**Kick-off: driverless pallet forklift**

Small factories and warehouses keep asking us for a truck that moves single pallets without a driver. They buy from our catalogue, have one supervisor and no robot engineer, and must be able to move the truck by hand. We expect to sell 100 a year.

**The job**
- Carry 570 kg at a load centre of 500 mm and lift it to 1,490 mm within 20 s.
- Take loaded 1,100 × 1,100 mm double-faced pallets. Their openings run from 25 to 85 mm above the floor.
- Move 20 pallets an hour over 40 m, for six hours. Recharge overnight from a 100 V, 16 A socket.
- Travel at 4 km/h or more when laden, on dry indoor concrete with short ramps of 5 %.

**The site**
- Doors are 2,400 mm high. Aisles are laid out for the pallet, so the truck may be no wider than 1,100 mm.
- The goods lift is 2,700 mm deep and rated at 2,000 kg for truck and pallet together.
- With a pallet on, the truck must turn within a radius of 1,500 mm.
- Customers won't put wires or markers in their floors.

**People**
- Staff walk around the truck all day. ISO 3691-4 applies.
- The hand control must stand a 400 N pull at its grips.
- Electrics run at 24 V, which local truck mechanics know.

**Money and making**
- Factory cost should stay under €35,000, with at most €20,000 of dedicated tooling for the whole truck.
- We are a steel fabrication and machining shop. Our tumbler takes pieces up to 300 mm long; larger cut edges are finished by hand, so keep that work down.

Please come back with a layout, the load calculations and a list of what still has to be tested.

The designer's answer:

## What the pallet does to the truck

The rating puts 570 kg at 500 mm from the fork face. A full 1,100 mm pallet is worse: it rests 11 mm ahead of that face, so its centre lies at 561 mm. With the load axle 100 mm behind the fork face, the tipping moment is 570 × 0.661 = 377 kg m. I size for that.

## Main choices

| Question | Taken | Rejected | Why |
|---|---|---|---|
| Staying upright | Counterweight behind two load wheels | Legs beside the pallet | Two 100 mm legs make 1,300 mm; the limit is 1,100. Legs under it can't pass a double-faced pallet |
| Mast | One fixed stage | Telescopic | 1,490 + 410 to the upper rollers + 45 + 30 for the stop = 1,975 mm, which passes the door |
| Battery | Lead gel, 24 V 200 Ah | Lithium | Dearer, and the lost mass would return as steel |
| Traction motor | Lying above the wheel | Upright | Needs a bevel stage and a 140 mm hole in the steering bearing |
| Forks | Cut from plate | Forged | Dies would take the tooling budget |

## Enough weight behind the axle

The truck weighs 1,034 kg. I estimate its centre of mass 0.56 m behind the load axle, which gives 579 kg m and a margin of 579 / 377 = 1.5. Eight steel plates in the tail weigh about 215 kg and supply some 204 kg m. Without them 375 kg m remain, which leaves no margin against tipping.

The drive wheel stands 925 mm behind the axle. It carries 579 / 0.925 = 626 kg empty, but only (579 − 377) / 0.925 = 218 kg laden. Each load wheel then carries 693 kg, against a rating of 900.

## Lifting to 1,490 mm

One cylinder between the uprights pushes a chain sheave, so the forks move twice as far as the ram. Load, carriage and forks are about 670 kg: 2 × 670 × 9.81 = 13.1 kN on a 50 mm piston, or 67 bar. The relief valve opens at 78 bar. The pump's 6 l/min raises the forks at 100 mm/s.

Four rollers, 340 mm apart in height, carry the overhang. The payload puts 5,592 × 655 / 340 / 2 = 5.4 kN on each, and the carriage 0.4 kN more; they are rated at 40 kN. The uprights are 110 × 34 mm S355 channels. About 4.4 kN m over 2 × 42,000 mm³ gives 52 MPa.

The blades are 80 × 30 mm. At the heel, 2,796 × 561 / 11,800 = 133 MPa. The inner curve raises this to an estimated 190 MPa, so the forks are tempered 42CrMo4 and the heel is milled after flame cutting.

## One wheel drives, steers and brakes

| Axis | Needed | Available |
|---|---|---|
| Drive, 5 % ramp | (0.05 + 0.02) × 15,700 N × 0.115 m = 126 N m | 105 N m rated, 300 peak |
| Steering, standing empty | 0.7 × 6,140 N × 75/4 mm = 81 N m | 34 × 96/20 = 163 N m, 155 after losses |
| Lift | 6.6 kN at the forks | 7.6 kN at the relief valve |

Two spur stages of 18 : 78 give 18.8 : 1, and both use the same large gear. The spring-applied 16 N m motor brake becomes 300 N m at the wheel. A crossed roller bearing carries the whole unit, which turns 90° each way. The truck can therefore pivot about the middle of its load axle.

The computer has to steer anyway, so the tiller only sends signals. It can then stand where a walking operator wants it. A 400 N pull at 0.55 m gives 220 N m at its swivel stop; two 8 mm dowels, 35 mm apart, take it at 125 MPa in shear, about half the 240 MPa at which soft dowel steel fails.

## Seeing people and touching them gently

The navigation lidar sits on the mast, with its window 2,068 to 2,123 mm high. The raised backrest ends at 2,087 mm, so the window's upper part always looks over it. Five safety scanners watch lower down, one of them ahead under the forks.

Hollow rubber bumpers press on a tape switch after 2 mm and leave room for overtravel. The safety controller has two channels. Each drops one of two line contactors in series and one channel of the brake's relay.

## Made a hundred times a year

| Pieces | Material | Process and what it asks |
|---|---|---|
| Frame | S235, S355 | Cut flat, a few folded or rolled, welded |
| Mast, carriage | S355 | Sawn channel and cut plate; the carriage's bores finished after welding |
| Counterweights | S235, 80 mm | Flame-cut; each outline turns over for the other side |
| Forks | 42CrMo4 | Flame-cut hot, with stock at the heel for milling |
| Hood | ABS | Vacuum-formed in pairs; 1° draft, generous radii |
| Bumpers | EPDM | One extruded profile, mitred |
| Gears | 16MnCr5; steering gear 42CrMo4 | Hobbed; all but the steering gear case-hardened |
| Axles, pins | 42CrMo4 | Turned, seats ground |
| Brackets | Mostly S235, 3 mm | Laser-cut, folded; most kept under 300 mm for the tumbler, but not the shelf and screen arm |

Motors, brake, cylinder, power pack, battery, wheels, bearings, tiller head, sensors and controllers are bought.

## Leads that cross moving joints

The motor's leads rise through a 68 mm bore on the steering axis and only twist. The fork sensors' leads run over a pulley beside the chain, and a sprung sleeve takes up their slack. The tiller's lead runs down its hollow column.

## Assembly and service

1. Weld and paint the frame, mast and carriage.
2. Fit counterweights and load wheels, then lower in the finished drive unit.
3. Fit electrics, power pack and battery.
4. Lower carriage and cylinder into the mast from above, bolt the mast on, then hang chain and forks.
5. Add guards, scanners and bumpers, then covers and tiller.

For service the tiller comes off with four screws and a plug, then the hood with four more and its own plugs. With the screen arm unbolted, the battery lifts straight up.

## Check against the brief

| Target | Verdict |
|---|---|
| 570 kg, 1,100 mm pallet | Margin 1.5 by calculation; tipping and fork proof loads to be tested |
| 1,490 mm within 20 s | Met: 1,420 mm at 100 mm/s, 14 s |
| Openings 25 to 85 mm | Met: lowered blades fill 40 to 70 mm |
| 1,100 wide, 2,700 long, 2,400 high | Met with the tiller up: 985, 2,400 (2,441 with a pallet on) and 2,130 mm; pulled fully down, it makes the truck about 2,900 long, so it must be let up in the goods lift |
| Turning radius 1,500 mm | Met: 1,330 mm at the pallet's corner. In the tightest turn by hand the tiller is swivelled to the side, and its grips stay within 1,400 mm |
| Goods lift 2,000 kg | Met: 1,604 kg |
| 4 km/h laden | Geared for 5 km/h; laden speed to be tested |
| 5 % ramp | Climbing: short ramps only, above rated torque; to be tested. Braking downhill: missed, see below |
| 20 pallets an hour for six hours | 80 m there and back at 4 km/h take 72 of the 180 s per pallet; 80 % of 24 V × 200 Ah is 3,840 Wh, which allows a mean of 640 W; to be tested |
| Overnight charge at 100 V, 16 A | Charger draws 1.6 kVA and gives 45 A; time to be tested |
| No wires or markers in the floor | Met: lidar |
| 400 N at the grips | Dowels hold; the whole tiller to be tested |
| 24 V | Met |
| Moving by hand | Drawn: powered tiller with throttle wings, and a manual mode; to be tested |
| No robot engineer | Not shown: there is a touchscreen, but setting up routes has to be tried with a supervisor |
| ISO 3691-4 | Missed for braking, see below; the rest to be assessed and tested |
| Cost, tooling | Not costed: €35,000 and €20,000 stay open until parts and tools are quoted; gel battery, fixed mast, plate forks and formed hood serve them |

The weak spot is braking. Only the lightly loaded rear wheel brakes: 0.7 × 218 / 1,604 is 9.5 % of g, and braking forks first unloads it further. I expect a stop of over a metre from 5 km/h, and the scanner fields must allow for it. On ramps the load must face uphill, but someone steering by hand can get that wrong: load first down 5 %, at most 9.5 − 5 = 4.5 % of g is left for stopping. Safe braking is therefore missed. Before release both load wheels need spring-applied brakes too, tested to stop the laden truck there, and on the level with its load raised, without tipping it forward. The model still lacks these load-wheel brakes. Their torque has to be worked out, and so has their room: each wheel runs only 20 mm from its leg, and the motor's 16 N m brake is already 48 mm deep. Brushing the large plates by hand also remains; its hours must be worked out, and cut where they can be.

design.py (build123d, millimetres) builds the pieces and their assembly, and ends with product, the parts list, where each made piece names the folder of its shop programs. Its other words: bodies: what moves as one, the first standing still; joins: how the copies of a body hold; joints: a tree, each at 0 in the pose drawn; stops: copies that meet at the end of a range; loops: pins that close a linkage; couples: gears, screws, belts and cables; rolls: how it runs on the floor; springs: their two ends; cables: drawn only; order: each copy with the way it comes from, and how far; show: about six seconds of the product at work; along: threaded on before the wire is fixed; carries: the load of its use; yearly: how many are made in a year; spec: the ratings, loads, sizes and flows of such a product; drives: what moves each axis; tools: tool points with their payload. Part 1 of 6:

FILE: design.py
"""A driverless counterbalanced pallet stacker, 570 kg to 1,490 mm.

+y points to the fork tips, +x to the truck's right; the origin is on the floor under the load axle.
"""

import math
from functools import cache

from build123d import *


# Threads and screws
PITCH = {3: 0.5, 4: 0.7, 5: 0.8, 6: 1.0, 8: 1.25, 10: 1.5, 12: 1.75, 16: 2.0}
CLEAR = {3: 3.4, 4: 4.5, 5: 5.5, 6: 6.6, 8: 9, 10: 11, 12: 13.5, 16: 17.5}
CAP_HEAD = {3: (5.5, 2.5), 4: (7, 3), 5: (8.5, 4), 6: (10, 5), 8: (13, 6), 10: (16, 8), 12: (18, 10), 16: (24, 14)}  # ISO 4762: head, key
BUTTON_HEAD = {3: (5.7, 1.65, 2), 4: (7.6, 2.2, 2.5), 5: (9.5, 2.75, 3), 6: (10.5, 3.3, 4), 8: (14, 4.4, 5)}  # ISO 7380: head, height, key
NUT = {4: (7, 3.2), 5: (8, 4.7), 6: (10, 5.2), 8: (13, 6.8), 10: (16, 8.4), 16: (24, 14.8)}  # ISO 4032: across flats, height
HEX_HEAD = {16: (24, 10)}  # ISO 4017: across flats, height
LOCK_NUT_H = 8  # ISO 4035 M16
LEAD_IN, PIN_GRIP = 0.5, 0.02  # holes for hardened m6 pins are reamed so much under size
EDGE_BREAK = 0.3  # on cut edges that a hand meets: floor, sides and forks are chamfered, other large blanks brushed, and small pieces tumbled
DOWEL_D, DOWEL_LENGTH, DOWEL_DEPTH = 8, 24, 14  # ISO 2338, half in each piece

# Frame
HALF, WALL = 405, 10  # half the body's width; side plates, skirt and bulkhead
DECK, FLOOR_T = 60, 20  # top of the floor plate
BELT, KNEE, TOP = 245, 250, 750  # top of the skirt, foot of the slope, top of the side plates
BEAM_Y, BEAM_T, SEAM_Y = -200, 30, -748
SLOPE, SLOPE_T, SLOPE_LENGTH = 55, 6, 470
TAIL_Y, TAIL_ANGLE, TAIL_R, CORNER_R = -1185, 15, 1150, 100  # the bowed tail in plan: its apex, flanks and radii
LEG_X, LEG_T, LEG_NOSE, LEG_TOP = 290, 40, 55, 225
SEAT_X, SEAT_T, SEAT_TOE = 180, 40, 16  # the mast stands on the toes while its bolts go in
CHEEK_X, CHEEK_T, CHEEK_END = 180, 20, -1040  # the walls of the drive bay
CHEEK_SCREWS, CHEEK_DOWEL = (-785, -860, -985), -822
HOSE_Z, HOSE_WAY = 140, 50
WAY_D, LEFT_WAY, RIGHT_WAY, HOSE_AT, POWER_WAY = 44, (-365, 640), (365, 640), (363, 305), (358, 708)  # through the bulkhead
BULKHEAD_WAYS = [LEFT_WAY, RIGHT_WAY, HOSE_AT, POWER_WAY]
HOSE_BEND, LOWERING_PULL_AT = 104, (-368, 680)  # EN 857 DN10 bears a radius of 90; the pull lies under the battery lid
CLIP_Z, SIDE_CLIPS, SKIRT_CLIPS = 213, (-330, -500, -670), (-800, -930)
UPPER_CLIPS = [(-510, 575), (-630, 575)]
BRACKET_T = 3
LID_T, LID_KNOB_AT, TAB_REACH = 2, (350, -718), 20

# Counterweights and battery
WEIGHT_T, WEIGHT_SCREWS, WEIGHT_RODS, WEIGHT_GAP = 80, [(295, -830)], [(255, -935), (300, -1010)], 12
WEIGHT_TOP, UPPER_WEIGHT_Y, WEIGHT_ROD = DECK + 4 * WEIGHT_T, -897, 360  # two full layers, and two behind the oil tank
BATTERY = (660, 230, 600)
BATTERY_EARS = [(-290, 685), (290, 685)]
LIFTING_EYE_Z, LIFTING_EYE_D, LIFTING_LUG_R = 604, 24, 25  # in the tray's end walls, over the centre of mass
AIR_INLET, AIR_OUTLET = (345, -470, -250), (300, 12)  # a window in the floor and a slot at the top; IEC 62485-3 asks 37 cm2 of each for 12 valve-regulated cells of 200 Ah

# Bumper
RAIL_X, RAIL_Y, RAIL_CUT, RAIL_T, RAIL_H = 422, -1160, 75, 6, 66  # outer faces of the rails, and their 45 deg corners
BUMPER_Z, BUMPER_D, BUMPER_BACK, BUMPER_FRONT = 75, 70, 7, -226
BUMPER_WEB, TAPE, STRIP = (38, 43), (14, 5), (20, 3)  # the web that carries the tape switch; the tape; the clamp strip
SIDE_HOLES = (-275, -360, -515, -670, -825, -975, -1040)
REAR_HOLES, CORNER_HOLES = (-320, -210, -125, 0, 125, 210, 320), (0,)

# Hood
HOOD_T, HOOD_Y, HOOD_TOP, HOOD_EDGE = 4, -750, 775, 30
HOOD_LEAN, HOOD_DRAFT, HOOD_FALL = 14, 1, 3  # rear face, sides and top, in degrees
LEDGE_Z, NOSE_Y, NOSE_R, NOSE_RISE, SCOOP_Y, SCOOP_R = 565, -1134, 75, 6, -1029, 130
HOOD_SCREW_Y, HOOD_SCREW_Z = -768, (280, 580)
WINDOW_X, WINDOW_Z, WINDOW_W, WINDOW_H, WINDOW_R, TRIM_T, TRIM_LIP = -194, 567, 118, 116, 14, 1.5, 6
STOP_AT, GAUGE_AT, PLUG_Z, CONDUIT_AT, COLUMN_HOLE = (180, -828), (220, -925), 480, (-772, 705), 56

# Load wheels
WHEEL_D, WHEEL_W, WHEEL_HUB, WHEEL_X = 150, 65, 110, 350
AXLE_D, AXLE_SEAT, WIDE_SEAT, END_WASHER_T = 35, 29.99, 61.98, 6  # the ring that turns under the load has the tight seat
FENDER_T, FENDER_OUT, FENDER_FRONT = 3, 425, 70
FENDER_SCREWS = (20, -145, -172)
FLAP_SCREWS, FLAP_SWITCH = [(355, 50), (400, 50)], [(366, 25), (388, 25)]
SCANNER_AT, SCANNER_HOLES = (385, -160), [(-18, 0), (18, 0)]
LOW_SCANNER_AT, LOW_BRACKET_SCREWS = (-45, 21, 103), [(-81, 85), (-9, 85)]  # it hangs at the mast's foot and looks ahead under the forks

# Mast
MAST_HALF, MAST_FRONT, MAST_BACK, MAST_FOOT, MAST_TOP = 168, 30, -80, 95, 1985
FLANGE, CHANNEL_T, TIE_T, FOOT_FRONT, GUSSET_T = 34, 10, 20, -10, 10
MAST_BOLTS, BACK_TOP = (125, 290, 450), 490
TIE_TOP, STOP_SCREWS = 1030, (-45, -5)
RAM_Y, BARREL_D, BARREL_TOP, ROD_D = -45, 60, 1040, 35
HEAD_Z, HEAD_T, SHEAVE_Z, SHEAVE_D, SHEAVE_BORE, YOKE_X, YOKE_T = 1160, 20, 1265, 90, 25, 20.5, 12
CHAIN_R, CHAIN_PIN, FIXED_PIN_Z = 51, 5, 1110  # leaf chain LH0844
PULLEY_X, PULLEY_W, SUPPORT_WASHER_T = 35, 36, 2
PULLEY_MIDDLE, GLAND_D, GLAND_PITCH = PULLEY_X + PULLEY_W / 2, 16, 1.5
TENSIONER_AT, CARRIAGE_GLAND_AT = (PULLEY_MIDDLE, RAM_Y - CHAIN_R), (PULLEY_MIDDLE, RAM_Y + CHAIN_R)  # the fork sensors' leads hang between a sprung gland and a fixed one
SLEEVE_D, SLEEVE_HOLE, SLEEVE_BORE, SLEEVE_HEAD, SLEEVE_COLLAR, TENSIONER_RANGE = 14, 14.25, 10, 18, 25, (-5, 35)  # it pays out 3 % of the chain's length
SPRING_WIRE, SPRING_D, SPRING_COILS, SPRING_FREE, SPRING_FITTED = 1.2, 18.5, 12, 115, SLEEVE_COLLAR + TENSIONER_RANGE[1]  # 19 to 31 N
YOKE_TOP, KEEPER_T, KEEPER_HALF, KEEPER_SCREWS = 62, 2, 61, (-25, 25)
LIDAR_Y, LIDAR_Z, LIDAR_SIDE, LIDAR_PLATE_T = -120, 2013, 106, 6
LIDAR_POSTS = [(x * 105, y * 22) for x in (-1, 1) for y in (-1, 1)]
LIDAR_HOLES = [(-35, -35), (35, -35), (-35, 35), (35, 35)]
SHELF_T, SHELF_SCREWS = 5, [(-150, -125), (150, -125), (-110, -100), (110, -100)]
SCREEN_ARM_X, SCREEN_ARM_SCREWS = (-262, -185), [(-215, -125), (-215, -340)]  # the arm unbolts, and the battery can then be hoisted straight up
LIGHT_AT, LIGHT_D, LIGHT_HOLES = (18, -180), 62, [(-20, 0), (20, 0)]
SCREEN, SCREEN_AT, SCREEN_TILT, STAND_SCREWS = (230, 158, 10), (-335, -672), 15, (-25, 25)
VESA = [(x * 37.5, y * 37.5) for x in (-1, 1) for y in (-1, 1)]  # VESA 75

# Carriage and forks; heights count from the top of the blades
FORK_Z, FORK_LOW, FORK_HIGH = 265, 70, 1490
FORK_X, FORK_T, FORK_FACE, FORK_LENGTH = 205, 30, 100, 1070
FORK_W = 80
NOSE_LENGTH, NOSE_W, NOSE_T, NOSE_HOLES = 150, 100, 15, [(-20, 70), (20, 70)]
FORK_TAPER_Y, HEEL_R = 420, 35
GROOVE, PLUG_POCKET, SKID_X, SKID_T, SKID_H = 6, (10, 8, 58), 32, 6, 14  # the tip sensor's lead is potted in a groove in the sole, and its plug lies in the nose
TIP_LEAD_D, TIP_LEAD_LIE, HEEL_INSIDE_R = 4, 3.5, 15
SHANK_RELIEF, SHANK_RELIEF_Z = 5, (280, 330)  # the shank bears on its shaft and the lower bar only
HOOK_T, HOOK_GAP = 20, 2
FORK_STOPS = [(178, 88), (246, 88)]  # each hook runs between two screw heads behind the lower bar, 10 in and 24 out
SHAFT_Y, SHAFT_Z, SHAFT_D, SHAFT_HOLE, SHAFT_LEAD, EYE_R = 85, 435, 24, 24.25, 1.5, 26
PLATE_Y, PLATE_T, BAR_X, BAR_T = 50, 20, 322, 15
RUNNER_X, RUNNER_T, ROLLER_Z, ROLLER_D, ROLLER_PIN = 109, 20, (70, 410), 89.5, 25  # the rollers are picked from sizes 0.5 apart to suit the channel as rolled
ANCHOR_LUG_Z, ANCHOR_PIN_Z, ANCHOR_LENGTH, ANCHOR_HOLE = 60, 160, 136, 17
SPLIT_PIN_D, SPLIT_PIN_DROP = 4, ANCHOR_LENGTH - 7  # ISO 1234, through each anchor under its lock nut; the nuts' seats are left bare of paint
BACKREST_TOP, BACKREST_SCREWS = 597, (228, 380)
APRON_T, APRON_Y, APRON_KNEE, APRON_TOE, APRON_LEGS, WIRE_ARM_T = 1.5, 94, 185, (123, 18), (115, 150), 4
PALLET_SCREWS, PALLET_SWITCH, PALLET_SWITCH_HOLES = [(-80, 372), (80, 372)], (120, 192), [(0, -11), (0, 11)]
WIRE_AT, WIRE_ARM_SCREWS = (-350, -50), (55, 95)

# Drive and steering
STEER_Y, DRIVE_D, DRIVE_W, DRIVE_HUB = -925, 230, 75, 180
MODULE, PINION_TEETH, GEAR_TEETH, GEAR_W, BACKLASH = 2, 18, 78, 22, 0.15
CENTRES = MODULE * (PINION_TEETH + GEAR_TEETH) / 2
STAGE = GEAR_TEETH / PINION_TEETH
CASE_X, CASE_T, CASE_R, CASE_TOP, COVER_WALL, COVER_DEPTH, COVER_T = 46, 30, 98, 395, 15, 53, 60
COVER_R = CASE_R - COVER_WALL / 2
COVER_SCREWS = [(-COVER_R, 0), (242.5, 0), *((x, s * y) for s in (-1, 1) for x, y in ((-64, 64), (0, COVER_R), (100, COVER_R), (195, COVER_R)))]
COVER_DOWELS, FILLER_AT = [(50, COVER_R), (150, -COVER_R)], (165, 45)
CASE_SCREWS, CASE_DOWELS = (-78, -28, 28, 78), (-53, 53)
CASE_GUSSET_T, CASE_GUSSET_END, CASE_GUSSET_FOOT, GUSSET_SCREWS = 20, -56, 225, (-18, -44)  # the gussets reach over the wheel, one each side of the motor
MOTOR_D, MOTOR_LENGTH, MOTOR_PCD, BRAKE_D, BRAKE_LENGTH, BRAKE_PCD = 140, 144, 110, 130, 48.4, 112
STEER_MODULE, STEER_TEETH, STEER_PINION, STEER_W = 2.5, 96, 20, 25
STEER_CENTRES = STEER_MODULE * (STEER_TEETH + STEER_PINION) / 2
SLEW_Z, SLEW_H, SLEW_INNER, SLEW_OUTER, SLEW_SINK = 424, 22, 97, 148, 5.4  # crossed roller bearing 80 x 165 x 22 and its screw circles
REGISTER_D, REGISTER_DEPTH, GEARMOTOR_PILOT = 165.05, 2, 56
ENCODER_PILOT, ENCODER_PILOT_H, ENCODER_SHAFT, ENCODER_FLAT, ENCODER_REACH = 36, 10, 10, 4, 30  # the 58 mm clamping flange: pilot 36 x 10, shaft 10 x 20 with a flat, three M4 on 48
ENCODER_WELL, ENCODER_FLOOR, ENCODER_PINION_W, ENCODER_HUB_D, ENCODER_HUB = 62, 6, 12, 22, 19  # the narrow pinion leaves 12 over the gearcase's corners
DRIVE_PLATE_Z, DRIVE_PLATE_T = SLEW_Z + SLEW_H - REGISTER_DEPTH, 20
DRIVE_PLATE_TOP = DRIVE_PLATE_Z + DRIVE_PLATE_T
PEG_R, PEG_ANGLE, PEG_HOLE, GEARMOTOR_PCD, ENCODER_PCD, EARS = 105, 101, 10 - PIN_GRIP, 76, 48, [(-28, 0), (28, 0)]

# Tiller
TILLER_Y, PIVOT_Z, TILLER_LEAN, TILLER_SWING = -1085, 642, 12, 80
HOUSING_D, HOUSING_H, HOUSING_PCD, COLUMN_TOP, COLUMN_D, COLUMN_BORE, COLUMN_SEAT = 76, 90, 56, 568, 50, 16, 24.99  # an M12 plug passes the bore
SOCKET_D, SOCKET_PITCH, SOCKET_DEPTH = 20, 1.5, 12  # the tiller unplugs at the top of the column
BASE_D, BASE_DOWELS, HOUSING_DOWEL_ANGLES = 100, [(17.5, 0), (-17.5, 0)], (270, 105)  # the dowels take the stop's 220 N m, and keep the steering zero when the tiller is lifted off
SWIVEL_LUG_W, SWIVEL_LUG_H, RIM_H, RIM_BORE = 20, 12, 14, 60  # the swivel's stop
BASE_T, BASE_SCREWS = 12, [(x * 15.5, y * 10.5) for x in (-1, 1) for y in (-1, 1)]  # a long key reaches them with the tiller down
ARM, ARM_WALL, ARM_FROM, ARM_TO, LUG_T = (60, 50), 3, 45, 335, 8
ARM_SCREWS = [(-15, 312), (15, 312)]
GUARD_T, GUARD_TOP, GUARD_LENGTH, GUARD_FLARE, GUARD_LAP = 2, 150, 90, 13, 15
STOP_PIN_R, STOP_PIN_ANGLE, STRUT_FOOT, STRUT_PIN = 20, -90, (-17, -11), 183
ARM_CORNER, PIVOT_D, BUSH_D, TILLER_PIN_D, SPRING_LUG_T = 6, 12, 14, 8, 5
PIVOT_HOLE, TILLER_PIN_HOLE = PIVOT_D - PIN_GRIP, TILLER_PIN_D - PIN_GRIP
LUG_R, CAM_R, DRIVING_ZONE, ZONE_SWITCH_Z, ZONE_SWITCH_HOLES = 30, 34, (15, 70), -39.5, (7, 16)  # under hand control the brake is set outside this zone of the tiller's swing
GRIP_D, GRIP_TILT = 30, 22

# Control box, brackets and electrical plate
BOX_X, BOX_T, BOX_TOP, BOX_EDGE, BOX_GAP = (-345, -30), 1.5, 730, 415, 1
SPEAKER, SPEAKER_X, HANDLE_SCREWS = (84, 50, 28), -289, [(-330, -300), (-298, -300)]
BOX_SCREWS, BOX_WAYS = (-260, -90), [(-320, 620), (-260, 480), (-230, 350)]
COMPUTER_AT, SAFETY_AT, CONVERTER_AT, BOARD_AT, SLOPE_WAY = (255, 260), (105, 355), (105, 285), (105, 195), (105, 100)
COMPUTER, SAFETY, CONVERTER, BOARD = (140, 200, 55), (90, 70, 50), (90, 45, 30), (100, 80, 1.6)
BOARD_PLUGS = {"supply": (-15, 33), "CAN": (28, 33), "height": (33, -33), "horn": (19, -33), "left tip": (7, -33), "right tip": (-6, -33), "pallet": (-19, -33), "light": (-33, -33)}
BOARD_CORNER, BOARD_HOLES = 3, [(x * 45, y * 35) for x in (-1, 1) for y in (-1, 1)]
MODEM_X, MODEM_FOOT, MODEM_TOP, MODEM, AERIALS = (200, 385), 275, 725, (120, 80, 32), [(255, -270), (305, -270)]
MODEM_SCREWS = [(225, 250), (360, 250)]
SENSOR_PLATE_Y, SENSOR_HOLES = -120, [(-385, 315), (-350, 360)]
PANEL_X, PANEL_Z, PANEL_T = (-195, 200), (475, 690), 6
PANEL_SCREWS = [(x, z) for x in (PANEL_X[0] + 12, PANEL_X[1] - 12) for z in (PANEL_Z[0] + 12, PANEL_Z[1] - 12)]
TRACTION, STEERING, CONTACTOR, RELAY, FUSE, SOCKET = (150, 115, 55), (110, 70, 40), (56, 70, 55), (56, 45, 40), (90, 32, 40), (70, 55, 55)
TRACTION_AT, STEERING_AT, LINE_AT, PUMP_AT, RELAY_AT = (-88, 622), (-100, 518), [(130, 635), (45, 635)], (130, 545), (45, 530)
BRAKE_RELAY, BRAKE_RELAY_AT, DRIVE_FUSES, DRIVE_FUSES_AT = (56, 40, 40), (45, 576), (56, 34, 25), (-14, 543)
SOCKET_AT, FUSE_AT, BRANCH_AT = (-592, 708), (-680, 696), (-660, 660)  # (y, z) inside the right side plate, under the lid
CHARGER, CHARGER_AT, HORN_AT, EARTH_AT = (150, 230, 85), (-295, 440), (-280, 615), (-350, 570)  # the earth screw's spot is left bare of paint
PACK_AT, PACK_SCREWS = (285, 485), [(-69, 0), (69, 0)]
DASH_Y, DASH_TURN, DASH_SCREWS = -1046, -10, [(25, 56), (62, 56)]
INLET_AT, LAMP_AT, SELECTOR_AT = (-18, 125), (36, 125), (-8, 72)


def sin(degrees):
    return math.sin(math.radians(degrees))


def cos(degrees):
    return math.cos(math.radians(degrees))


def tan(degrees):
    return math.tan(math.radians(degrees))


def circle_of(count, d, first=0.0, centre=(0, 0)):
    """Spots on a pitch circle."""
    return [(centre[0] + d / 2 * cos(first + 360 * k / count), centre[1] + d / 2 * sin(first + 360 * k / count)) for k in range(count)]


def both_sides(spots):
    return [(side * x, *rest) for side in (-1, 1) for x, *rest in spots]


def moved_to(centre, spots):
    return [(centre[0] + x, centre[1] + y) for x, y in spots]


def feet(size):
    """The four screw holes in the foot of a bought unit."""
    return [(x * (size[0] / 2 - 6), y * (size[1] / 2 - 6)) for x in (-1, 1) for y in (-1, 1)]


def on_slope(s, height=0.0):
    """(y, z) of a spot s up the front slope and height above it."""
    return BEAM_Y - s * cos(SLOPE) + height * sin(SLOPE), KNEE + s * sin(SLOPE) + height * cos(SLOPE)


def facing(point, way):
    """A place whose z points along way."""
    return Plane(origin=point, z_dir=way).location


def outline(*corners):
    """A closed profile through corners (x, y), or (x, y, radius) where they are rounded."""
    runs = []
    for before, corner, after in zip(corners[-1:] + corners[:-1], corners, corners[1:] + corners[:1]):
        point, radius = Vector(*corner[:2]), sum(corner[2:])
        back, on = (Vector(*before[:2]) - point).normalized(), (Vector(*after[:2]) - point).normalized()
        half = back.get_angle(on) / 2
        crown = point + (back + on).normalized() * radius * (1 / sin(half) - 1) if radius else point
        runs.append([point + back * radius / tan(half), crown, point + on * radius / tan(half)] if radius else [point])
    with BuildSketch() as profile:
        with BuildLine():
            for run, following in zip(runs, runs[1:] + runs[:1]):
                if len(run) == 3:
                    ThreePointArc(*run)
                if (following[0] - run[-1]).length > 1e-6:
                    Line(run[-1], following[0])
        make_face()
    return profile.sketch


def oblong(x0, x1, y0, y1, radius=0):
    return outline((x0, y0, radius), (x1, y0, radius), (x1, y1, radius), (x0, y1, radius))


def folded(t, *path):
    """The section of a bent sheet: one face follows path, (x, y) or (x, y, inner radius), and the metal lies to its left."""
    points = [Vector(*corner[:2]) for corner in path]
    ways = [(b - a).normalized() for a, b in zip(points, points[1:])]
    near, far = [], []
    for corner, point, way_in, way_out in zip(path, points, ways[:1] + ways, ways + ways[-1:]):
        across = point + Vector(0, 0, 1).cross(way_in + way_out) * t / (1 + way_in.dot(way_out))
        radii = (corner[2] + t, corner[2]) if len(corner) > 2 else (0, 0)
        turns_left = way_in.cross(way_out).Z > 0
        near.append((point.X, point.Y, radii[not turns_left]))
        far.append((across.X, across.Y, radii[turns_left]))
    return outline(*near, *far[::-1])


def half_section(*corners):
    """The half section of a turned piece through (diameter, z), or (diameter, z, chamfer)."""
    points, spots = [Vector(c[0] / 2, c[1]) for c in corners], []
    for corner, before, point, after in zip(corners, points[-1:] + points[:-1], points, points[1:] + points[:1]):
        spots += [point + (other - point).normalized() * corner[2] for other in (before, after)] if len(corner) > 2 else [point]
    return Plane.XZ * outline(*((spot.X, spot.Y) for spot in spots))


def drill(d, depth, places):
    """Holes that go depth into the work from each place, against its z."""
    with Locations(*places):
        Cylinder(d / 2, depth, align=(Align.CENTER, Align.CENTER, Align.MAX), mode=Mode.SUBTRACT)


def tap(d, depth, places):
    """Blind threads, with the core hole three pitches deeper."""
    drill(d, depth, places)
    drill(round(d - PITCH[d] + 0.01, 1), depth + 3 * PITCH[d], places)


def seat(d, depth, places):
    """Bored seats with a lead-in."""
    drill(d, depth, places)
    countersink(d, LEAD_IN, places)


def countersink(d, size, places):
    """Lead-ins of 45 deg at the mouths of holes."""
    with Locations(*places):
        Cone(d / 2, d / 2 + size, size, align=(Align.CENTER, Align.CENTER, Align.MAX), mode=Mode.SUBTRACT)


def dowel_slot(first, second):
    """The second dowel only clocks a piece: its slot points at the first."""
    (x0, y0), (x1, y1), half = first, second, DOWEL_D / 2 + 0.02
    return Pos(x1, y1) * Rot(0, 0, math.degrees(math.atan2(y1 - y0, x1 - x0))) * oblong(-DOWEL_D / 2 - 1, DOWEL_D / 2 + 1, -half, half, half)


def from_below(spots, z=0):
    return [facing((x, y, z), (0, 0, -1)) for x, y in spots]


def pierce(d, spots):
    """Holes right through a plate that lies on XY."""
    with Locations(*spots):
        Hole(d / 2)


def boss(d, z0, z1, spots=((0, 0),)):
    with Locations(*((x, y, z0) for x, y in spots)):
        Cylinder(d / 2, z1 - z0, align=(Align.CENTER, Align.CENTER, Align.MIN))


def at_height(z, spots):
    return [(x, y, z) for x, y in spots]


def creases(part, wanted):
    """Sharp edges of a part whose middles are wanted."""
    normals = {}
    for face in part.faces():
        for edge in face.edges().filter_by(lambda edge: wanted(edge @ 0.5)):
            normals.setdefault(edge, []).append(face.normal_at(edge @ 0.5))
    return [edge for edge, pair in normals.items() if pair[0].get_angle(pair[-1]) > 3]


def break_edges(part, t):
    """Chamfers the cut edges on both faces of a sheet t thick."""
    chamfer([edge for edge in creases(part, lambda p: True) if not edge.is_closed and abs(edge.length - t) > 0.01], EDGE_BREAK)


def toothed(module, teeth):
    """A spur gear's outline: 20 deg involute flanks with rounded roots, one tooth on +x."""
    pitch = module * teeth / 2
    base, tip, root, round_r = pitch * cos(20), pitch + module, pitch - 1.25 * module, 0.3 * module

    def involute(r):
        roll = math.acos(min(base / r, 1))
        return math.degrees(math.tan(roll) - roll)

    def half_tooth(r):
        return 90 / teeth - math.degrees(BACKLASH / 2 / pitch) + involute(pitch) - involute(r)

    def spot(r, angle):
        return r * cos(angle), r * sin(angle)

    start = max(base, root + round_r)
    radii = [start + (tip - start) * k / 4 for k in range(5)]
    foot = half_tooth(start) + math.degrees(round_r / root)
    with BuildSketch() as gear:
        with BuildLine():
            for middle in (360 * k / teeth for k in range(teeth)):
                for side in (-1, 1):
                    Spline(spot(root, middle + side * foot), *(spot(r, middle + side * half_tooth(r)) for r in radii))
                ThreePointArc(*(spot(tip, middle + side * half_tooth(tip)) for side in (-1, 0, 1)))
                ThreePointArc(spot(root, middle + foot), spot(root, middle + 180 / teeth), spot(root, middle + 360 / teeth - foot))
        make_face()
    return gear.sketch


def key_seat(d, width, depth, z0, z1, turn=0):
    """A DIN 6885 keyway in the +x side of a shaft, or turned on from there."""
    extrude(Plane.YZ.rotated((0, 0, turn)).offset(d / 2 - depth) * oblong(-width / 2, width / 2, z0, z1, width / 2), amount=depth + 1, mode=Mode.SUBTRACT)


def key_slot(width, reach, twin=False):
    """A DIN 6885 keyway through the +x side of a hub; its twin lies opposite."""
    extrude(oblong(-reach * twin, reach, -width / 2, width / 2), amount=200, both=True, mode=Mode.SUBTRACT)


# ---------------------------------------------------------------- Frame
TAIL_CORNER_Y = TAIL_Y + HALF * tan(TAIL_ANGLE)
SLOPE_TOP_Y = BEAM_Y - (TOP - KNEE) / tan(SLOPE)
BULKHEAD_FRONT = SEAM_Y + WALL
INNER = HALF - WALL
SKIRT_FLAT_X, SKIRT_SCREWS = 314, (145, 180)  # the flat between the tail's bow and its corner carries a scanner
SLOPE_PLANE = Plane(origin=(0, BEAM_Y, KNEE), x_dir=(-1, 0, 0), z_dir=(0, sin(SLOPE), cos(SLOPE)))
SLOPE_UNITS = ((COMPUTER_AT, COMPUTER), (SAFETY_AT, SAFETY), (CONVERTER_AT, CONVERTER))
SIDE_UNITS = ((SOCKET_AT, SOCKET), (FUSE_AT, FUSE), (BRANCH_AT, FUSE))
BOX_FLANGE_SCREWS = [(-x, BOX_EDGE + 20) for x in BOX_SCREWS]
BOX_FRONT_SCREWS = [(x, KNEE - 11) for x in BOX_SCREWS]


def skirt_flat(side):
    """The place of that flat: x along it, y up, z out of the tail."""
    way = (side * sin(TAIL_ANGLE), -cos(TAIL_ANGLE), 0)
    return Plane(origin=(side * SKIRT_FLAT_X, TAIL_Y + SKIRT_FLAT_X * tan(TAIL_ANGLE), 0), x_dir=(cos(TAIL_ANGLE), side * sin(TAIL_ANGLE), 0), z_dir=way).location


def make_floor_plate():
    x, y, cut = RAIL_X - RAIL_T, RAIL_Y + RAIL_T, RAIL_CUT - RAIL_T * (1 - tan(22.5))
    with BuildPart() as plate:
        extrude(outline((x, BEAM_Y), (-x, BEAM_Y), (-x, y + cut, 12), (cut - x, y), (x - cut, y), (x, y + cut, 12)), amount=FLOOR_T)
        pierce(350, [(0, STEER_Y)])  # the drive unit turns in this opening
        extrude(oblong(-AIR_INLET[0], *AIR_INLET, 40), amount=FLOOR_T, mode=Mode.SUBTRACT)
        pierce(16, both_sides(WEIGHT_SCREWS + WEIGHT_RODS))
    return plate.part


def make_side_plate():
    with BuildPart() as plate:
        extrude(outline((SEAM_Y, DECK), (BEAM_Y, DECK), (BEAM_Y, KNEE), (SLOPE_TOP_Y, TOP, 6), (SEAM_Y, TOP)), amount=WALL)
        pierce(5, [(y, CLIP_Z) for y in SIDE_CLIPS] + UPPER_CLIPS)
        pierce(4, [spot for centre, size in SIDE_UNITS for spot in moved_to(centre, feet(size))])  # the lid's apron covers these
    return plate.part


def make_skirt():
    corner = CORNER_R - WALL
    with BuildPart() as skirt:
        extrude(folded(WALL, (-HALF, SEAM_Y), (-HALF, TAIL_CORNER_Y, corner), (0, TAIL_Y, TAIL_R - WALL), (HALF, TAIL_CORNER_Y, corner), (HALF, SEAM_Y)), amount=BELT - DECK)
        drill(5, WALL, [facing((side * HALF, y, CLIP_Z - DECK), (side, 0, 0)) for side in (-1, 1) for y in SKIRT_CLIPS])
        drill(8, WALL, [skirt_flat(side) * Pos(0, z - DECK) for side in (-1, 1) for z in SKIRT_SCREWS])
        break_edges(skirt.part, WALL)
    return skirt.part


def make_front_beam():
    with BuildPart() as beam:
        extrude(oblong(-INNER, INNER, DECK, KNEE), amount=BEAM_T)
        pierce(HOSE_WAY, [(0, HOSE_Z)])
        tap(6, 14, BOX_FRONT_SCREW_PLACES)
        break_edges(beam.part, BEAM_T)
    return beam.part


BOX_FRONT_SCREW_PLACES = [facing((x, z, 0), (0, 0, -1)) for x, z in BOX_FRONT_SCREWS]


def make_slope_plate():
    with BuildPart() as plate:
        extrude(oblong(-INNER, INNER, 4.5, SLOPE_LENGTH), amount=SLOPE_T)
        pierce(WAY_D, [SLOPE_WAY])
        pierce(4, [spot for centre, size in SLOPE_UNITS for spot in moved_to(centre, feet(size))])
        pierce(3, moved_to(BOARD_AT, BOARD_HOLES))
        pierce(6, BOX_FLANGE_SCREWS + [(-x, s) for x, s in MODEM_SCREWS])
        break_edges(plate.part, SLOPE_T)
    return plate.part


def make_bulkhead():
    with BuildPart() as plate:
        extrude(oblong(-INNER, INNER, DECK, TOP), amount=WALL)
        pierce(WAY_D, BULKHEAD_WAYS)
        pierce(10, BATTERY_EARS + [LOWERING_PULL_AT])
        pierce(8, moved_to(PACK_AT, PACK_SCREWS))
        pierce(6, PANEL_SCREWS + [HORN_AT, EARTH_AT])
        pierce(5, moved_to(CHARGER_AT, feet(CHARGER)))
        break_edges(plate.part, WALL)
    return plate.part


def make_battery_stop():  # keeps the foot of the battery against the bulkhead
    with BuildPart() as bar:
        extrude(oblong(-250, 250, 0, 20), amount=FLOOR_T)
    return bar.part


def make_drive_cheek():
    with BuildPart() as plate:
        extrude(outline((CHEEK_END, DECK), (SEAM_Y, DECK), (SEAM_Y, DRIVE_PLATE_Z), (CHEEK_END, DRIVE_PLATE_Z, 10)), amount=CHEEK_T)
        tap(10, 24, [facing((y, DRIVE_PLATE_Z, CHEEK_T / 2), (0, 1, 0)) for y in CHEEK_SCREWS])
        drill(DOWEL_D, DOWEL_LENGTH / 2, [facing((CHEEK_DOWEL, DRIVE_PLATE_Z, CHEEK_T / 2), (0, 1, 0))])
    return plate.part


def make_wheel_leg():
    with BuildPart() as leg:
        extrude(outline((BEAM_Y, DECK), (-90, DECK, 60), (-40, 32, 40), (LEG_NOSE, 32, 25), (LEG_NOSE, LEG_TOP, 10), (BEAM_Y, LEG_TOP)), amount=LEG_T)
        break_edges(leg.part, LEG_T)
        seat(AXLE_D, LEG_T, [(0, WHEEL_D / 2, LEG_T)])
        seat(AXLE_D, LEG_T, from_below([(0, WHEEL_D / 2)]))
        tap(6, 16, [facing((y, LEG_TOP, LEG_T / 2), (0, 1, 0)) for y in FENDER_SCREWS])
    return leg.part


def make_mast_seat():
    face, ledge = MAST_BACK - TIE_T, MAST_FOOT - TIE_T
    with BuildPart() as bracket:
        extrude(outline((BEAM_Y, DECK), (face + SEAT_TOE, DECK, 4), (face + SEAT_TOE, ledge), (face, ledge), (face, BACK_TOP), (face - 62, BACK_TOP, 15), (BEAM_Y, KNEE)), amount=SEAT_T)
        pierce(10, [(face, ledge)])  # clears the corner for the mast's edge
        tap(16, 34, [facing((face, z, SEAT_T / 2), (1, 0, 0)) for z in MAST_BOLTS])
        break_edges(bracket.part, SEAT_T)
    return bracket.part


def tab(thread):
    with BuildPart() as lug:
        extrude(outline((-20, -15, 5), (TAB_REACH, -15), (TAB_REACH, 15), (-20, 15, 5)), amount=WALL)
        pierce(thread, [(0, 0)])
    return lug.part


def make_hood_tab():
    return tab(6)


def make_lid_tab():
    return tab(8)


CORNER_LENGTH = RAIL_CUT / cos(45)
CORNER_PLACE = Plane(origin=(RAIL_X - RAIL_CUT / 2, RAIL_Y + RAIL_CUT / 2, 0), z_dir=(1, -1, 0)).location


def make_side_rail():
    with BuildPart() as rail:
        extrude(folded(RAIL_T, (RAIL_X - RAIL_CUT + 1, RAIL_Y + 1), (RAIL_X, RAIL_Y + RAIL_CUT, 10), (RAIL_X, BEAM_Y)), amount=RAIL_H / 2, both=True)
        drill(6, RAIL_T, [facing((RAIL_X, y, 0), (1, 0, 0)) for y in SIDE_HOLES] + [CORNER_PLACE])
        break_edges(rail.part, RAIL_T)
    return rail.part


def make_rear_rail():
    half = RAIL_X - RAIL_CUT - 4
    with BuildPart() as rail:
        extrude(oblong(-half, half, -RAIL_H / 2, RAIL_H / 2), amount=RAIL_T)
        pierce(6, [(x, 0) for x in REAR_HOLES])
        break_edges(rail.part, RAIL_T)
    return rail.part


def weight(plan, room, holes):
    """A slab that is cut to fit the room in the tail."""
    with BuildPart() as slab:
        with BuildSketch():
            add(plan)
            add(room, mode=Mode.INTERSECT)
        extrude(amount=WEIGHT_T)
        pierce(CLEAR[16], holes)
    return slab.part


WEIGHT_X = (CHEEK_X + CHEEK_T + WEIGHT_GAP, INNER - WEIGHT_GAP)


def make_counterweight():  # it reaches in behind the drive bay's wall, clear of the drive unit's swing
    (x0, x1), front, step = WEIGHT_X, SEAM_Y - WEIGHT_GAP, CHEEK_END - WEIGHT_GAP
    plan = outline((x0, front, 15), (x0, step, 10), (140, step, 15), (80, -1100, 10), (80, TAIL_Y), (x1, TAIL_Y), (x1, front, 15))
    return weight(plan, tail_plan(BELT, WALL + WEIGHT_GAP - 1, SEAM_Y), WEIGHT_SCREWS + WEIGHT_RODS)


def make_upper_counterweight():
    (x0, x1), front = WEIGHT_X, UPPER_WEIGHT_Y
    return weight(outline((x0, front, 15), (x0, TAIL_Y), (x1, TAIL_Y), (x1, front, 15)), tail_plan(WEIGHT_TOP, HOOD_T + WEIGHT_GAP, SEAM_Y), WEIGHT_RODS)


# ---------------------------------------------------------------- Bumpers
def bumper_section():
    """A hollow D; x is up, and y points away from the rail. A rib of the crown meets the tape after 2 mm; the room behind the web is overtravel."""
    r, wall = BUMPER_D / 2, 6
    with BuildSketch() as section:
        add(outline((-r, 0, 6), (r, 0, 6), (r, BUMPER_D, r), (-r, BUMPER_D, r)))
        add(outline((wall - r, BUMPER_BACK, 4), (r - wall, BUMPER_BACK, 4), (r - wall, BUMPER_D - wall, r - wall), (wall - r, BUMPER_D - wall, r - wall)), mode=Mode.SUBTRACT)
        add(oblong(3 - r, r - 3, *BUMPER_WEB))
        with Locations((-TAPE_RISE, 0), (TAPE_RISE, 0)):
            add(oblong(-3, 3, BUMPER_WEB[1] + TAPE[1] + 2, BUMPER_D - 8))
        fillet(section.vertices().filter_by(lambda corner: corner.Y > BUMPER_WEB[0] - 1 and 1 < abs(corner.X) < r - 1), 1.5)
    return section.sketch


def bumper(z0, z1, mitres, holes):
    """A length of the profile along z, with screw holes in its back and key holes in its crown."""
    with BuildPart() as run:
        extrude(Plane.XY.offset(z0 - BUMPER_D) * bumper_section(), amount=z1 - z0 + 2 * BUMPER_D)
        split(bisect_by=Plane(origin=(0, 0, z0), z_dir=(0, sin(mitres[0]), cos(mitres[0]))))
        split(bisect_by=Plane(origin=(0, 0, z1), z_dir=(0, sin(mitres[1]), -cos(mitres[1]))))
        drill(CLEAR[6], BUMPER_D, [facing((0, BUMPER_D, z), (0, 1, 0)) for z in holes])
        drill(KEY_HOLE, BUMPER_D - BUMPER_WEB[0] + 1, [facing((0, BUMPER_D, z), (0, 1, 0)) for z in holes])
    return run.part


BUMPER_GAP, MITRE, TAPE_RISE, KEY_HOLE, STRIP_END = 2, 22.5, 16, 14, 22
SIDE_RUN, REAR_RUN, CORNER_RUN = (RAIL_Y + RAIL_CUT + BUMPER_GAP, BUMPER_FRONT), RAIL_X - RAIL_CUT - BUMPER_GAP, CORNER_LENGTH / 2 - BUMPER_GAP
SIDE_TAPE_HALF, REAR_TAPE_HALF, CORNER_TAPE_HALF = 425, 345, 50


def make_side_bumper():
    return bumper(*SIDE_RUN, (MITRE, 0), SIDE_HOLES)


def make_rear_bumper():
    return bumper(-REAR_RUN, REAR_RUN, (MITRE, MITRE), REAR_HOLES)


def make_corner_bumper():
    return bumper(-CORNER_RUN, CORNER_RUN, (MITRE, MITRE), CORNER_HOLES)


def clamp_strip(holes):
    with BuildPart() as strip:
        extrude(Plane.XY.offset(min(holes) - STRIP_END) * oblong(-STRIP[0] / 2, STRIP[0] / 2, -STRIP[1] / 2, STRIP[1] / 2), amount=max(holes) - min(holes) + 2 * STRIP_END)
        drill(CLEAR[6], STRIP[1], [facing((0, STRIP[1] / 2, z), (0, 1, 0)) for z in holes])
    return strip.part


def make_side_strip():
    return clamp_strip(SIDE_HOLES)


def make_rear_strip():
    return clamp_strip(REAR_HOLES)


def make_corner_strip():
    return clamp_strip(CORNER_HOLES)


def make_tape_switch(half):
    with BuildPart() as tape:
        extrude(oblong(-TAPE[0] / 2, TAPE[0] / 2, BUMPER_WEB[1], BUMPER_WEB[1] + TAPE[1], 1), amount=half, both=True)
    return tape.part


# ---------------------------------------------------------------- Hood and covers
def hood_half(z):
    return HALF - (z - BELT) * tan(HOOD_DRAFT)


def tail_plan(z, inset, front):
    """The outline that the hood has at height z."""
    half, apex = hood_half(z) - inset, TAIL_Y + (z - BELT) * tan(HOOD_LEAN) + inset / cos(TAIL_ANGLE) / cos(HOOD_LEAN)
    corner = apex + half * tan(TAIL_ANGLE)
    return outline((half, front), (-half, front), (-half, corner, CORNER_R - inset), (0, apex, TAIL_R - inset), (half, corner, CORNER_R - inset))


def hood_plan(z, inset, front):
    return Pos(0, 0, z) * tail_plan(z, inset, front).face()


def hood_top(x, y):
    """A place on the flat of the hood's top."""
    return Pos(x, y, HOOD_TOP + (y - HOOD_Y) * tan(HOOD_FALL)) * Rot(HOOD_FALL, 0, 0)


def hood_side(side, y, z):
    """A place on the hood's side."""
    return Plane(origin=(side * hood_half(z), y, z), x_dir=(0, 1, 0), z_dir=(side * cos(HOOD_DRAFT), 0, sin(HOOD_DRAFT))).location


@cache
def hood_body(inset, front, bottom):
    """The hood's form as a solid, inset from its outer skin, run on to front and bottom."""
    brow, drop, ledge, flank = -1005, 35, LEDGE_Z - inset, 50
    crown = [(y, HOOD_TOP + (y - HOOD_Y) * tan(HOOD_FALL) - inset) for y in (front + 10, brow + inset * tan((drop + HOOD_FALL) / 2))]
    tip, scoop = NOSE_Y + inset - (NOSE_R - inset) * (1 / cos(flank) - 1), Pos(0, SCOOP_Y - SCOOP_R)
    with BuildPart() as nose:  # it houses the tiller's column
        extrude(Plane.XY.offset(ledge + NOSE_RISE) * outline((-190 / tan(flank), tip + 190), (0, tip, NOSE_R - inset), (190 / tan(flank), tip + 190)), amount=ledge + NOSE_RISE - BELT - 10, dir=(0, 0, -1), taper=-HOOD_DRAFT)
        fillet(nose.faces().sort_by(Axis.Z)[-1].edges().sort_by(Axis.Y)[:-1], 20 - inset)
    with BuildPart() as body:
        loft([hood_plan(z, inset, front) for z in (bottom, HOOD_TOP + 30)], ruled=True)
        extrude(Plane.YZ * outline((front + 10, 0), crown[0], (*crown[1], 130 - inset), (crown[1][0] - 200, crown[1][1] - 200 * tan(drop)), (crown[1][0] - 200, 0)), amount=HALF + 10, both=True, mode=Mode.INTERSECT)
        fillet(creases(body.part, lambda p: p.Z > 700 and p.Y < front - 1), HOOD_EDGE - inset)
        add(nose.part)
        fillet(creases(body.part, lambda p: p.Z > BELT + 5 and p.Y < -1000), 25 + inset)
        # the scoop in which the tiller turns
        revolve(scoop * (Plane.XZ * outline((0, ledge), (SCOOP_R + inset, ledge, 10 + inset), (SCOOP_R + inset + (HOOD_TOP - ledge) * tan(HOOD_DRAFT), HOOD_TOP), (0, HOOD_TOP))), Axis(scoop), mode=Mode.SUBTRACT)
        fillet(creases(body.part, lambda p: p.Z > ledge - 5 and p.Y < -1000), 10 - inset)
    return body.part


PLUG_PLACE = facing((0, NOSE_Y - (LEDGE_Z + NOSE_RISE - PLUG_Z) * tan(HOOD_DRAFT), PLUG_Z), (0, -cos(HOOD_DRAFT), sin(HOOD_DRAFT)))
HOOD_SCREW_PLACES = [hood_side(side, HOOD_SCREW_Y, z) for side in (-1, 1) for z in HOOD_SCREW_Z]
# diameter, depth and place of each drilled hole
HOOD_HOLES = [
    *((CLEAR[6], 8, place) for place in HOOD_SCREW_PLACES),
    (22.5, 8, hood_top(*STOP_AT)),  # 22 mm push-button hole
    (48.5, 8, hood_top(*GAUGE_AT)),
    (24, 8, hood_side(-1, *CONDUIT_AT)),
    (18, 8, PLUG_PLACE),  # a dimple round it would lock the hood in its tool
]


def hood_window(margin=0):
    half_w, half_h = WINDOW_W / 2 + margin, WINDOW_H / 2 + margin
    return oblong(WINDOW_X - half_w, WINDOW_X + half_w, WINDOW_Z - half_h, WINDOW_Z + half_h, WINDOW_R + margin)


def make_hood():
    with BuildPart() as hood:
        add(hood_body(0, HOOD_Y, BELT + 1))
        add(hood_body(HOOD_T, HOOD_Y + 60, BELT - 40), mode=Mode.SUBTRACT)
        extrude(Plane.XZ.offset(950) * hood_window(), amount=200, mode=Mode.SUBTRACT)
        drill(COLUMN_HOLE, 8, [(0, TILLER_Y, LEDGE_Z + 1)])
        for d, depth, place in HOOD_HOLES:
            drill(d, depth + 1, [place * Pos(0, 0, 1)])
    return hood.part


def make_window_trim():
    """A rubber U-profile round the window's edge."""
    def skin(inset):
        return loft([hood_plan(z, inset, HOOD_Y) for z in (BELT, HOOD_TOP)], ruled=True, mode=Mode.PRIVATE)

    def opening(margin):
        return extrude(Plane.XZ.offset(950) * hood_window(margin), amount=200, mode=Mode.PRIVATE)

    with BuildPart() as trim:
        add((skin(-TRIM_T) - skin(HOOD_T + TRIM_T)) & (opening(TRIM_LIP) - opening(-TRIM_T)))
        add(skin(0) - skin(HOOD_T) - opening(0), mode=Mode.SUBTRACT)
    return trim.part


LID_HEM = SLOPE_LENGTH - 18
LID_GRIP = (SLOPE_LENGTH + 75, 120, 34)  # the hole for the recessed grip: how far up the slope, its length and width

def make_battery_lid():
    bend, skirt_z = 3, 615
    with BuildPart() as lid:
        extrude(Plane.YZ * folded(LID_T, (SEAM_Y + 2, TOP), (SLOPE_TOP_Y, TOP, bend), on_slope(LID_HEM)), amount=HALF, both=True)
        for side in (-1, 1):  # the two aprons hang from the top
            path = [(side * (HALF - 1), TOP), (side * (HALF + bend), TOP, bend), (side * (HALF + bend), skirt_z)]
            with BuildPart(mode=Mode.ADD):
                extrude(Plane.XZ * folded(LID_T, *path[::side]), amount=-SEAM_Y)
                hem_y = BEAM_Y - (skirt_z - KNEE) / tan(SLOPE) - 8
                extrude(Plane.YZ * outline((SEAM_Y + 2, TOP + 5), (SEAM_Y + 2, 690), (-680, skirt_z, 10), (hem_y, skirt_z, 6), (SLOPE_TOP_Y - 6, TOP - 6), (SLOPE_TOP_Y - 6, TOP + 5)), amount=HALF + 10, both=True, mode=Mode.INTERSECT)
            extrude(Plane.XY.offset(TOP) * Pos(side * HALF, SLOPE_TOP_Y - 6) * oblong(-bend, bend, 0, bend), amount=LID_T, mode=Mode.SUBTRACT)  # bend relief
        extrude(Plane.XY.offset(TOP) * oblong(-AIR_OUTLET[0], AIR_OUTLET[0], SEAM_Y - 10, BULKHEAD_FRONT + AIR_OUTLET[1], 6), amount=LID_T, mode=Mode.SUBTRACT)
        s, length, width = LID_GRIP
        extrude(SLOPE_PLANE * oblong(-length / 2, length / 2, s - width / 2, s + width / 2, 8), amount=LID_T, mode=Mode.SUBTRACT)
        drill(CLEAR[8], LID_T, LID_KNOBS)
        break_edges(lid.part, LID_T)
    return lid.part


def make_lid_grip():
    """A closed cup that snaps into the lid."""
    (_, length, width), deep, wall, play = LID_GRIP, 20, 1.5, 0.15
    x, y = length / 2 - play, width / 2 - play
    with BuildPart() as grip:
        extrude(oblong(-x - 5, x + 5, -y - 5, y + 5, 12), amount=wall)
        extrude(oblong(-x, x, -y, y, 8), amount=-deep)
        for side in (-1, 1):
            extrude(Plane.YZ * outline((side * (y - 1), -LID_T), (side * (y + 0.7), -LID_T), (side * y, -LID_T - 4), (side * (y - 1), -LID_T - 4)), amount=15, both=True)
        extrude(Plane.XY.offset(wall) * oblong(wall - x, x - wall, wall - y, y - wall, 8 - wall), amount=-deep, mode=Mode.SUBTRACT)
    return grip.part


LID_KNOBS = [Pos(x, y, TOP + LID_T) for x, y in both_sides([LID_KNOB_AT])]
BOX_PROFILE = [(-345, BOX_TOP, 2), (-245, BOX_TOP, 2), (BEAM_Y, 660, 2)]
BOX_BROW = [Vector(SPEAKER_X, y, z) for y, z, _ in BOX_PROFILE[1:]]
SPEAKER_PLACE = Plane(origin=(BOX_BROW[0] + BOX_BROW[1]) / 2, x_dir=(-1, 0, 0), z_dir=Vector(1, 0, 0).cross(BOX_BROW[1] - BOX_BROW[0])).offset(BOX_T).location


def make_control_box():
    """The cover: it lifts off its two ends, which stay on the frame with all the cables."""
    with BuildPart() as box:
        extrude(Plane.YZ.offset(BOX_X[0]) * folded(BOX_T, on_slope(BOX_EDGE + 32), (*on_slope(BOX_EDGE), 2), *BOX_PROFILE, (BEAM_Y, LEG_TOP + 6)), amount=BOX_X[1] - BOX_X[0])
        extrude(Plane.XZ.offset(-BEAM_Y - 5) * oblong(-SEAT_X - SEAT_T - 8, -SEAT_X + 8, 200, 290, 4), amount=10, mode=Mode.SUBTRACT)  # notch for the mast seat
        drill(CLEAR[6], BOX_T, BOX_SCREW_PLACES)
        drill(CLEAR[4], BOX_T, [SPEAKER_PLACE * Pos(*spot) for spot in feet(SPEAKER)] + at_height(BOX_TOP + BOX_T, HANDLE_SCREWS))
        break_edges(box.part, BOX_T)
    return box.part


BOX_SCREW_PLACES = [facing((x, BEAM_Y + BOX_T, z), (0, 1, 0)) for x, z in BOX_FRONT_SCREWS] + [SLOPE_PLANE.location * Pos(x, s, BOX_T) for x, s in BOX_FLANGE_SCREWS]


def make_control_box_end():
    with BuildPart() as end:
        with BuildSketch():
            add(outline(on_slope(BOX_EDGE - 1, -BOX_GAP), *BOX_PROFILE, (BEAM_Y, KNEE + 10), on_slope(10, -BOX_GAP)))
            offset(amount=-BOX_GAP)
        extrude(amount=BRACKET_T)
        pierce(30, BOX_WAYS)
        break_edges(end.part, BRACKET_T)
    return end.part


MODEM_PLACE = Plane(origin=(sum(MODEM_X) / 2, on_slope(MODEM_FOOT)[0] + BRACKET_T, 640), x_dir=(-1, 0, 0), z_dir=(0, 1, 0)).location
MODEM_SCREW_PLACES = [SLOPE_PLANE.location * Pos(-x, s, BRACKET_T) for x, s in MODEM_SCREWS]


def make_modem_bracket():
    y = on_slope(MODEM_FOOT)[0]
    with BuildPart() as bracket:
        extrude(Plane.YZ.offset(MODEM_X[0]) * folded(BRACKET_T, (-240, MODEM_TOP), (y, MODEM_TOP, 3), (*on_slope(MODEM_FOOT), 3), on_slope(MODEM_FOOT - 45)), amount=MODEM_X[1] - MODEM_X[0])
        drill(CLEAR[6], BRACKET_T, MODEM_SCREW_PLACES)
        drill(CLEAR[4], BRACKET_T, [MODEM_PLACE * Pos(*spot) for spot in feet(MODEM)])
        drill(CLEAR[6], BRACKET_T, at_height(MODEM_TOP, AERIALS))
    return bracket.part


DASH_PLACE = Pos(WINDOW_X, DASH_Y, DRIVE_PLATE_TOP) * Rot(0, 0, DASH_TURN)
DASH_FACE = Rot(90 - HOOD_LEAN, 0, 0)  # x across, y up the leaning face, z toward the operator
INLET_HOLES = moved_to(INLET_AT, [(0, -24), (0, 24)])


def make_dash_panel():
    high = 190
    with BuildPart() as panel:
        extrude(Plane.YZ * folded(BRACKET_T, (high * sin(HOOD_LEAN), high * cos(HOOD_LEAN)), (0, 0, 3), (66, 0)), amount=76, both=True)
        extrude(DASH_FACE * oblong(-90, 12, -30, 22, 4), amount=80, both=True, mode=Mode.SUBTRACT)  # the foot is only as wide as its seat
        drill(CLEAR[6], 3, at_height(3, DASH_SCREWS))
        drill(34, 3, [DASH_FACE * Pos(*INLET_AT)])
        drill(CLEAR[4], 3, [DASH_FACE * Pos(*spot) for spot in INLET_HOLES])
        drill(22.5, 3, [DASH_FACE * Pos(*spot) for spot in (LAMP_AT, SELECTOR_AT)])  # 22 mm push-button holes
    return panel.part


PANEL_UNITS = ((TRACTION_AT, TRACTION), (STEERING_AT, STEERING), *((centre, CONTACTOR) for centre in (*LINE_AT, PUMP_AT)), (RELAY_AT, RELAY),
               (BRAKE_RELAY_AT, BRAKE_RELAY), (DRIVE_FUSES_AT, DRIVE_FUSES))


def make_electrical_plate():  # the controllers' heat sink
    with BuildPart() as plate:
        extrude(oblong(*PANEL_X, *PANEL_Z, 6), amount=PANEL_T)
        pierce(CLEAR[6], PANEL_SCREWS)
        pierce(4, [spot for centre, size in PANEL_UNITS for spot in moved_to(centre, feet(size))])
    return plate.part


def make_interface_board():
    with BuildPart() as board:
        extrude(oblong(-BOARD[0] / 2, BOARD[0] / 2, -BOARD[1] / 2, BOARD[1] / 2, BOARD_CORNER), amount=BOARD[2])
        pierce(3.2, BOARD_HOLES)
    return board.part


# ---------------------------------------------------------------- Load wheels and their guards
LEG_OUT = LEG_X + LEG_T
FENDER_TOP = LEG_TOP + FENDER_T
WHEEL_BEARING_Z, WHEEL_BEARING_W = (2, 40), 16  # from the wheel's inner face to each of its bearings
WHEEL_RIB = (WHEEL_BEARING_Z[0] + WHEEL_BEARING_W, WHEEL_BEARING_Z[1])


def make_stub_axle():  # from tempered bar
    collar, groove = WHEEL_X - LEG_OUT + WHEEL_BEARING_Z[0], WHEEL_X - LEG_OUT + WHEEL_BEARING_Z[1] + WHEEL_BEARING_W
    with BuildPart() as axle:
        revolve(half_section((0, 1 - LEG_T), (AXLE_D - 0.04, 1 - LEG_T, 1), (AXLE_D - 0.04, 0), (48, 0, 0.5), (48, 15, 1), (39, 15), (39, collar, 0.5), (AXLE_SEAT, collar), (AXLE_SEAT, groove),
                             (28.6, groove), (28.6, groove + 1.6), (AXLE_SEAT, groove + 1.6), (AXLE_SEAT, groove + 6, 1), (0, groove + 6)), Axis.Z)  # 6206 seat, DIN 471 groove
        tap(12, 24, [facing((0, 0, 1 - LEG_T), (0, 0, -1))])
    return axle.part


def make_load_wheel_hub():
    low, high = WHEEL_RIB
    with BuildPart() as hub:
        revolve(half_section((WIDE_SEAT, 0, 1), (WHEEL_HUB, 0, 0.5), (WHEEL_HUB, WHEEL_W, 0.5), (WIDE_SEAT, WHEEL_W, 1), (WIDE_SEAT, high), (55, high), (55, low), (WIDE_SEAT, low)), Axis.Z)  # a 6206 each side of the rib
    return hub.part


def make_end_washer():
    with BuildPart() as washer:
        boss(48, 0, END_WASHER_T)
        pierce(CLEAR[12], [(0, 0)])
    return washer.part


def fender(side):
    rear = BEAM_Y + 10
    with BuildPart() as guard:
        path = [(side * LEG_X, FENDER_TOP), (side * FENDER_OUT, FENDER_TOP, 3), (side * FENDER_OUT, 188)]
        extrude(Plane.XZ.offset(-FENDER_FRONT) * folded(FENDER_T, *path[::-side]), amount=FENDER_FRONT - rear)
        drill(CLEAR[6], FENDER_T, [(side * (LEG_X + LEG_T / 2), y, FENDER_TOP) for y in FENDER_SCREWS])
        drill(CLEAR[5], FENDER_T, [(side * x, y, FENDER_TOP) for x, y in FLAP_SCREWS])
        drill(CLEAR[4], FENDER_T, [(side * x, y, FENDER_TOP) for x, y in FLAP_SWITCH + moved_to(SCANNER_AT, SCANNER_HOLES)])
    return guard.part


def make_left_fender():
    return fender(-1)


def make_right_fender():
    return fender(1)


FLAP_X, FLAP_T, FLAP_Y = sum(x for x, _ in FLAP_SCREWS) / 2, 1, 84


def make_tyre_flap():
    """A springy blade ahead of the wheel; a foot that it meets bends it 3 mm onto the switch behind, before it reaches the tyre."""
    with BuildPart() as flap:
        extrude(Plane.YZ * folded(FLAP_T, (38, FENDER_TOP), (FLAP_Y, FENDER_TOP, 4), (FLAP_Y, 160, 4), (98, 55, 4), (88, 20)), amount=43, both=True)
        break_edges(flap.part, FLAP_T)
        with BuildSketch(Plane.XY.offset(FENDER_TOP)):
            with Locations(*moved_to((-FLAP_X, 0), FLAP_SCREWS)):
                SlotOverall(CLEAR[5] + 4, CLEAR[5], rotation=90)  # to set the gap at the switch
        extrude(amount=FLAP_T, mode=Mode.SUBTRACT)
    return flap.part
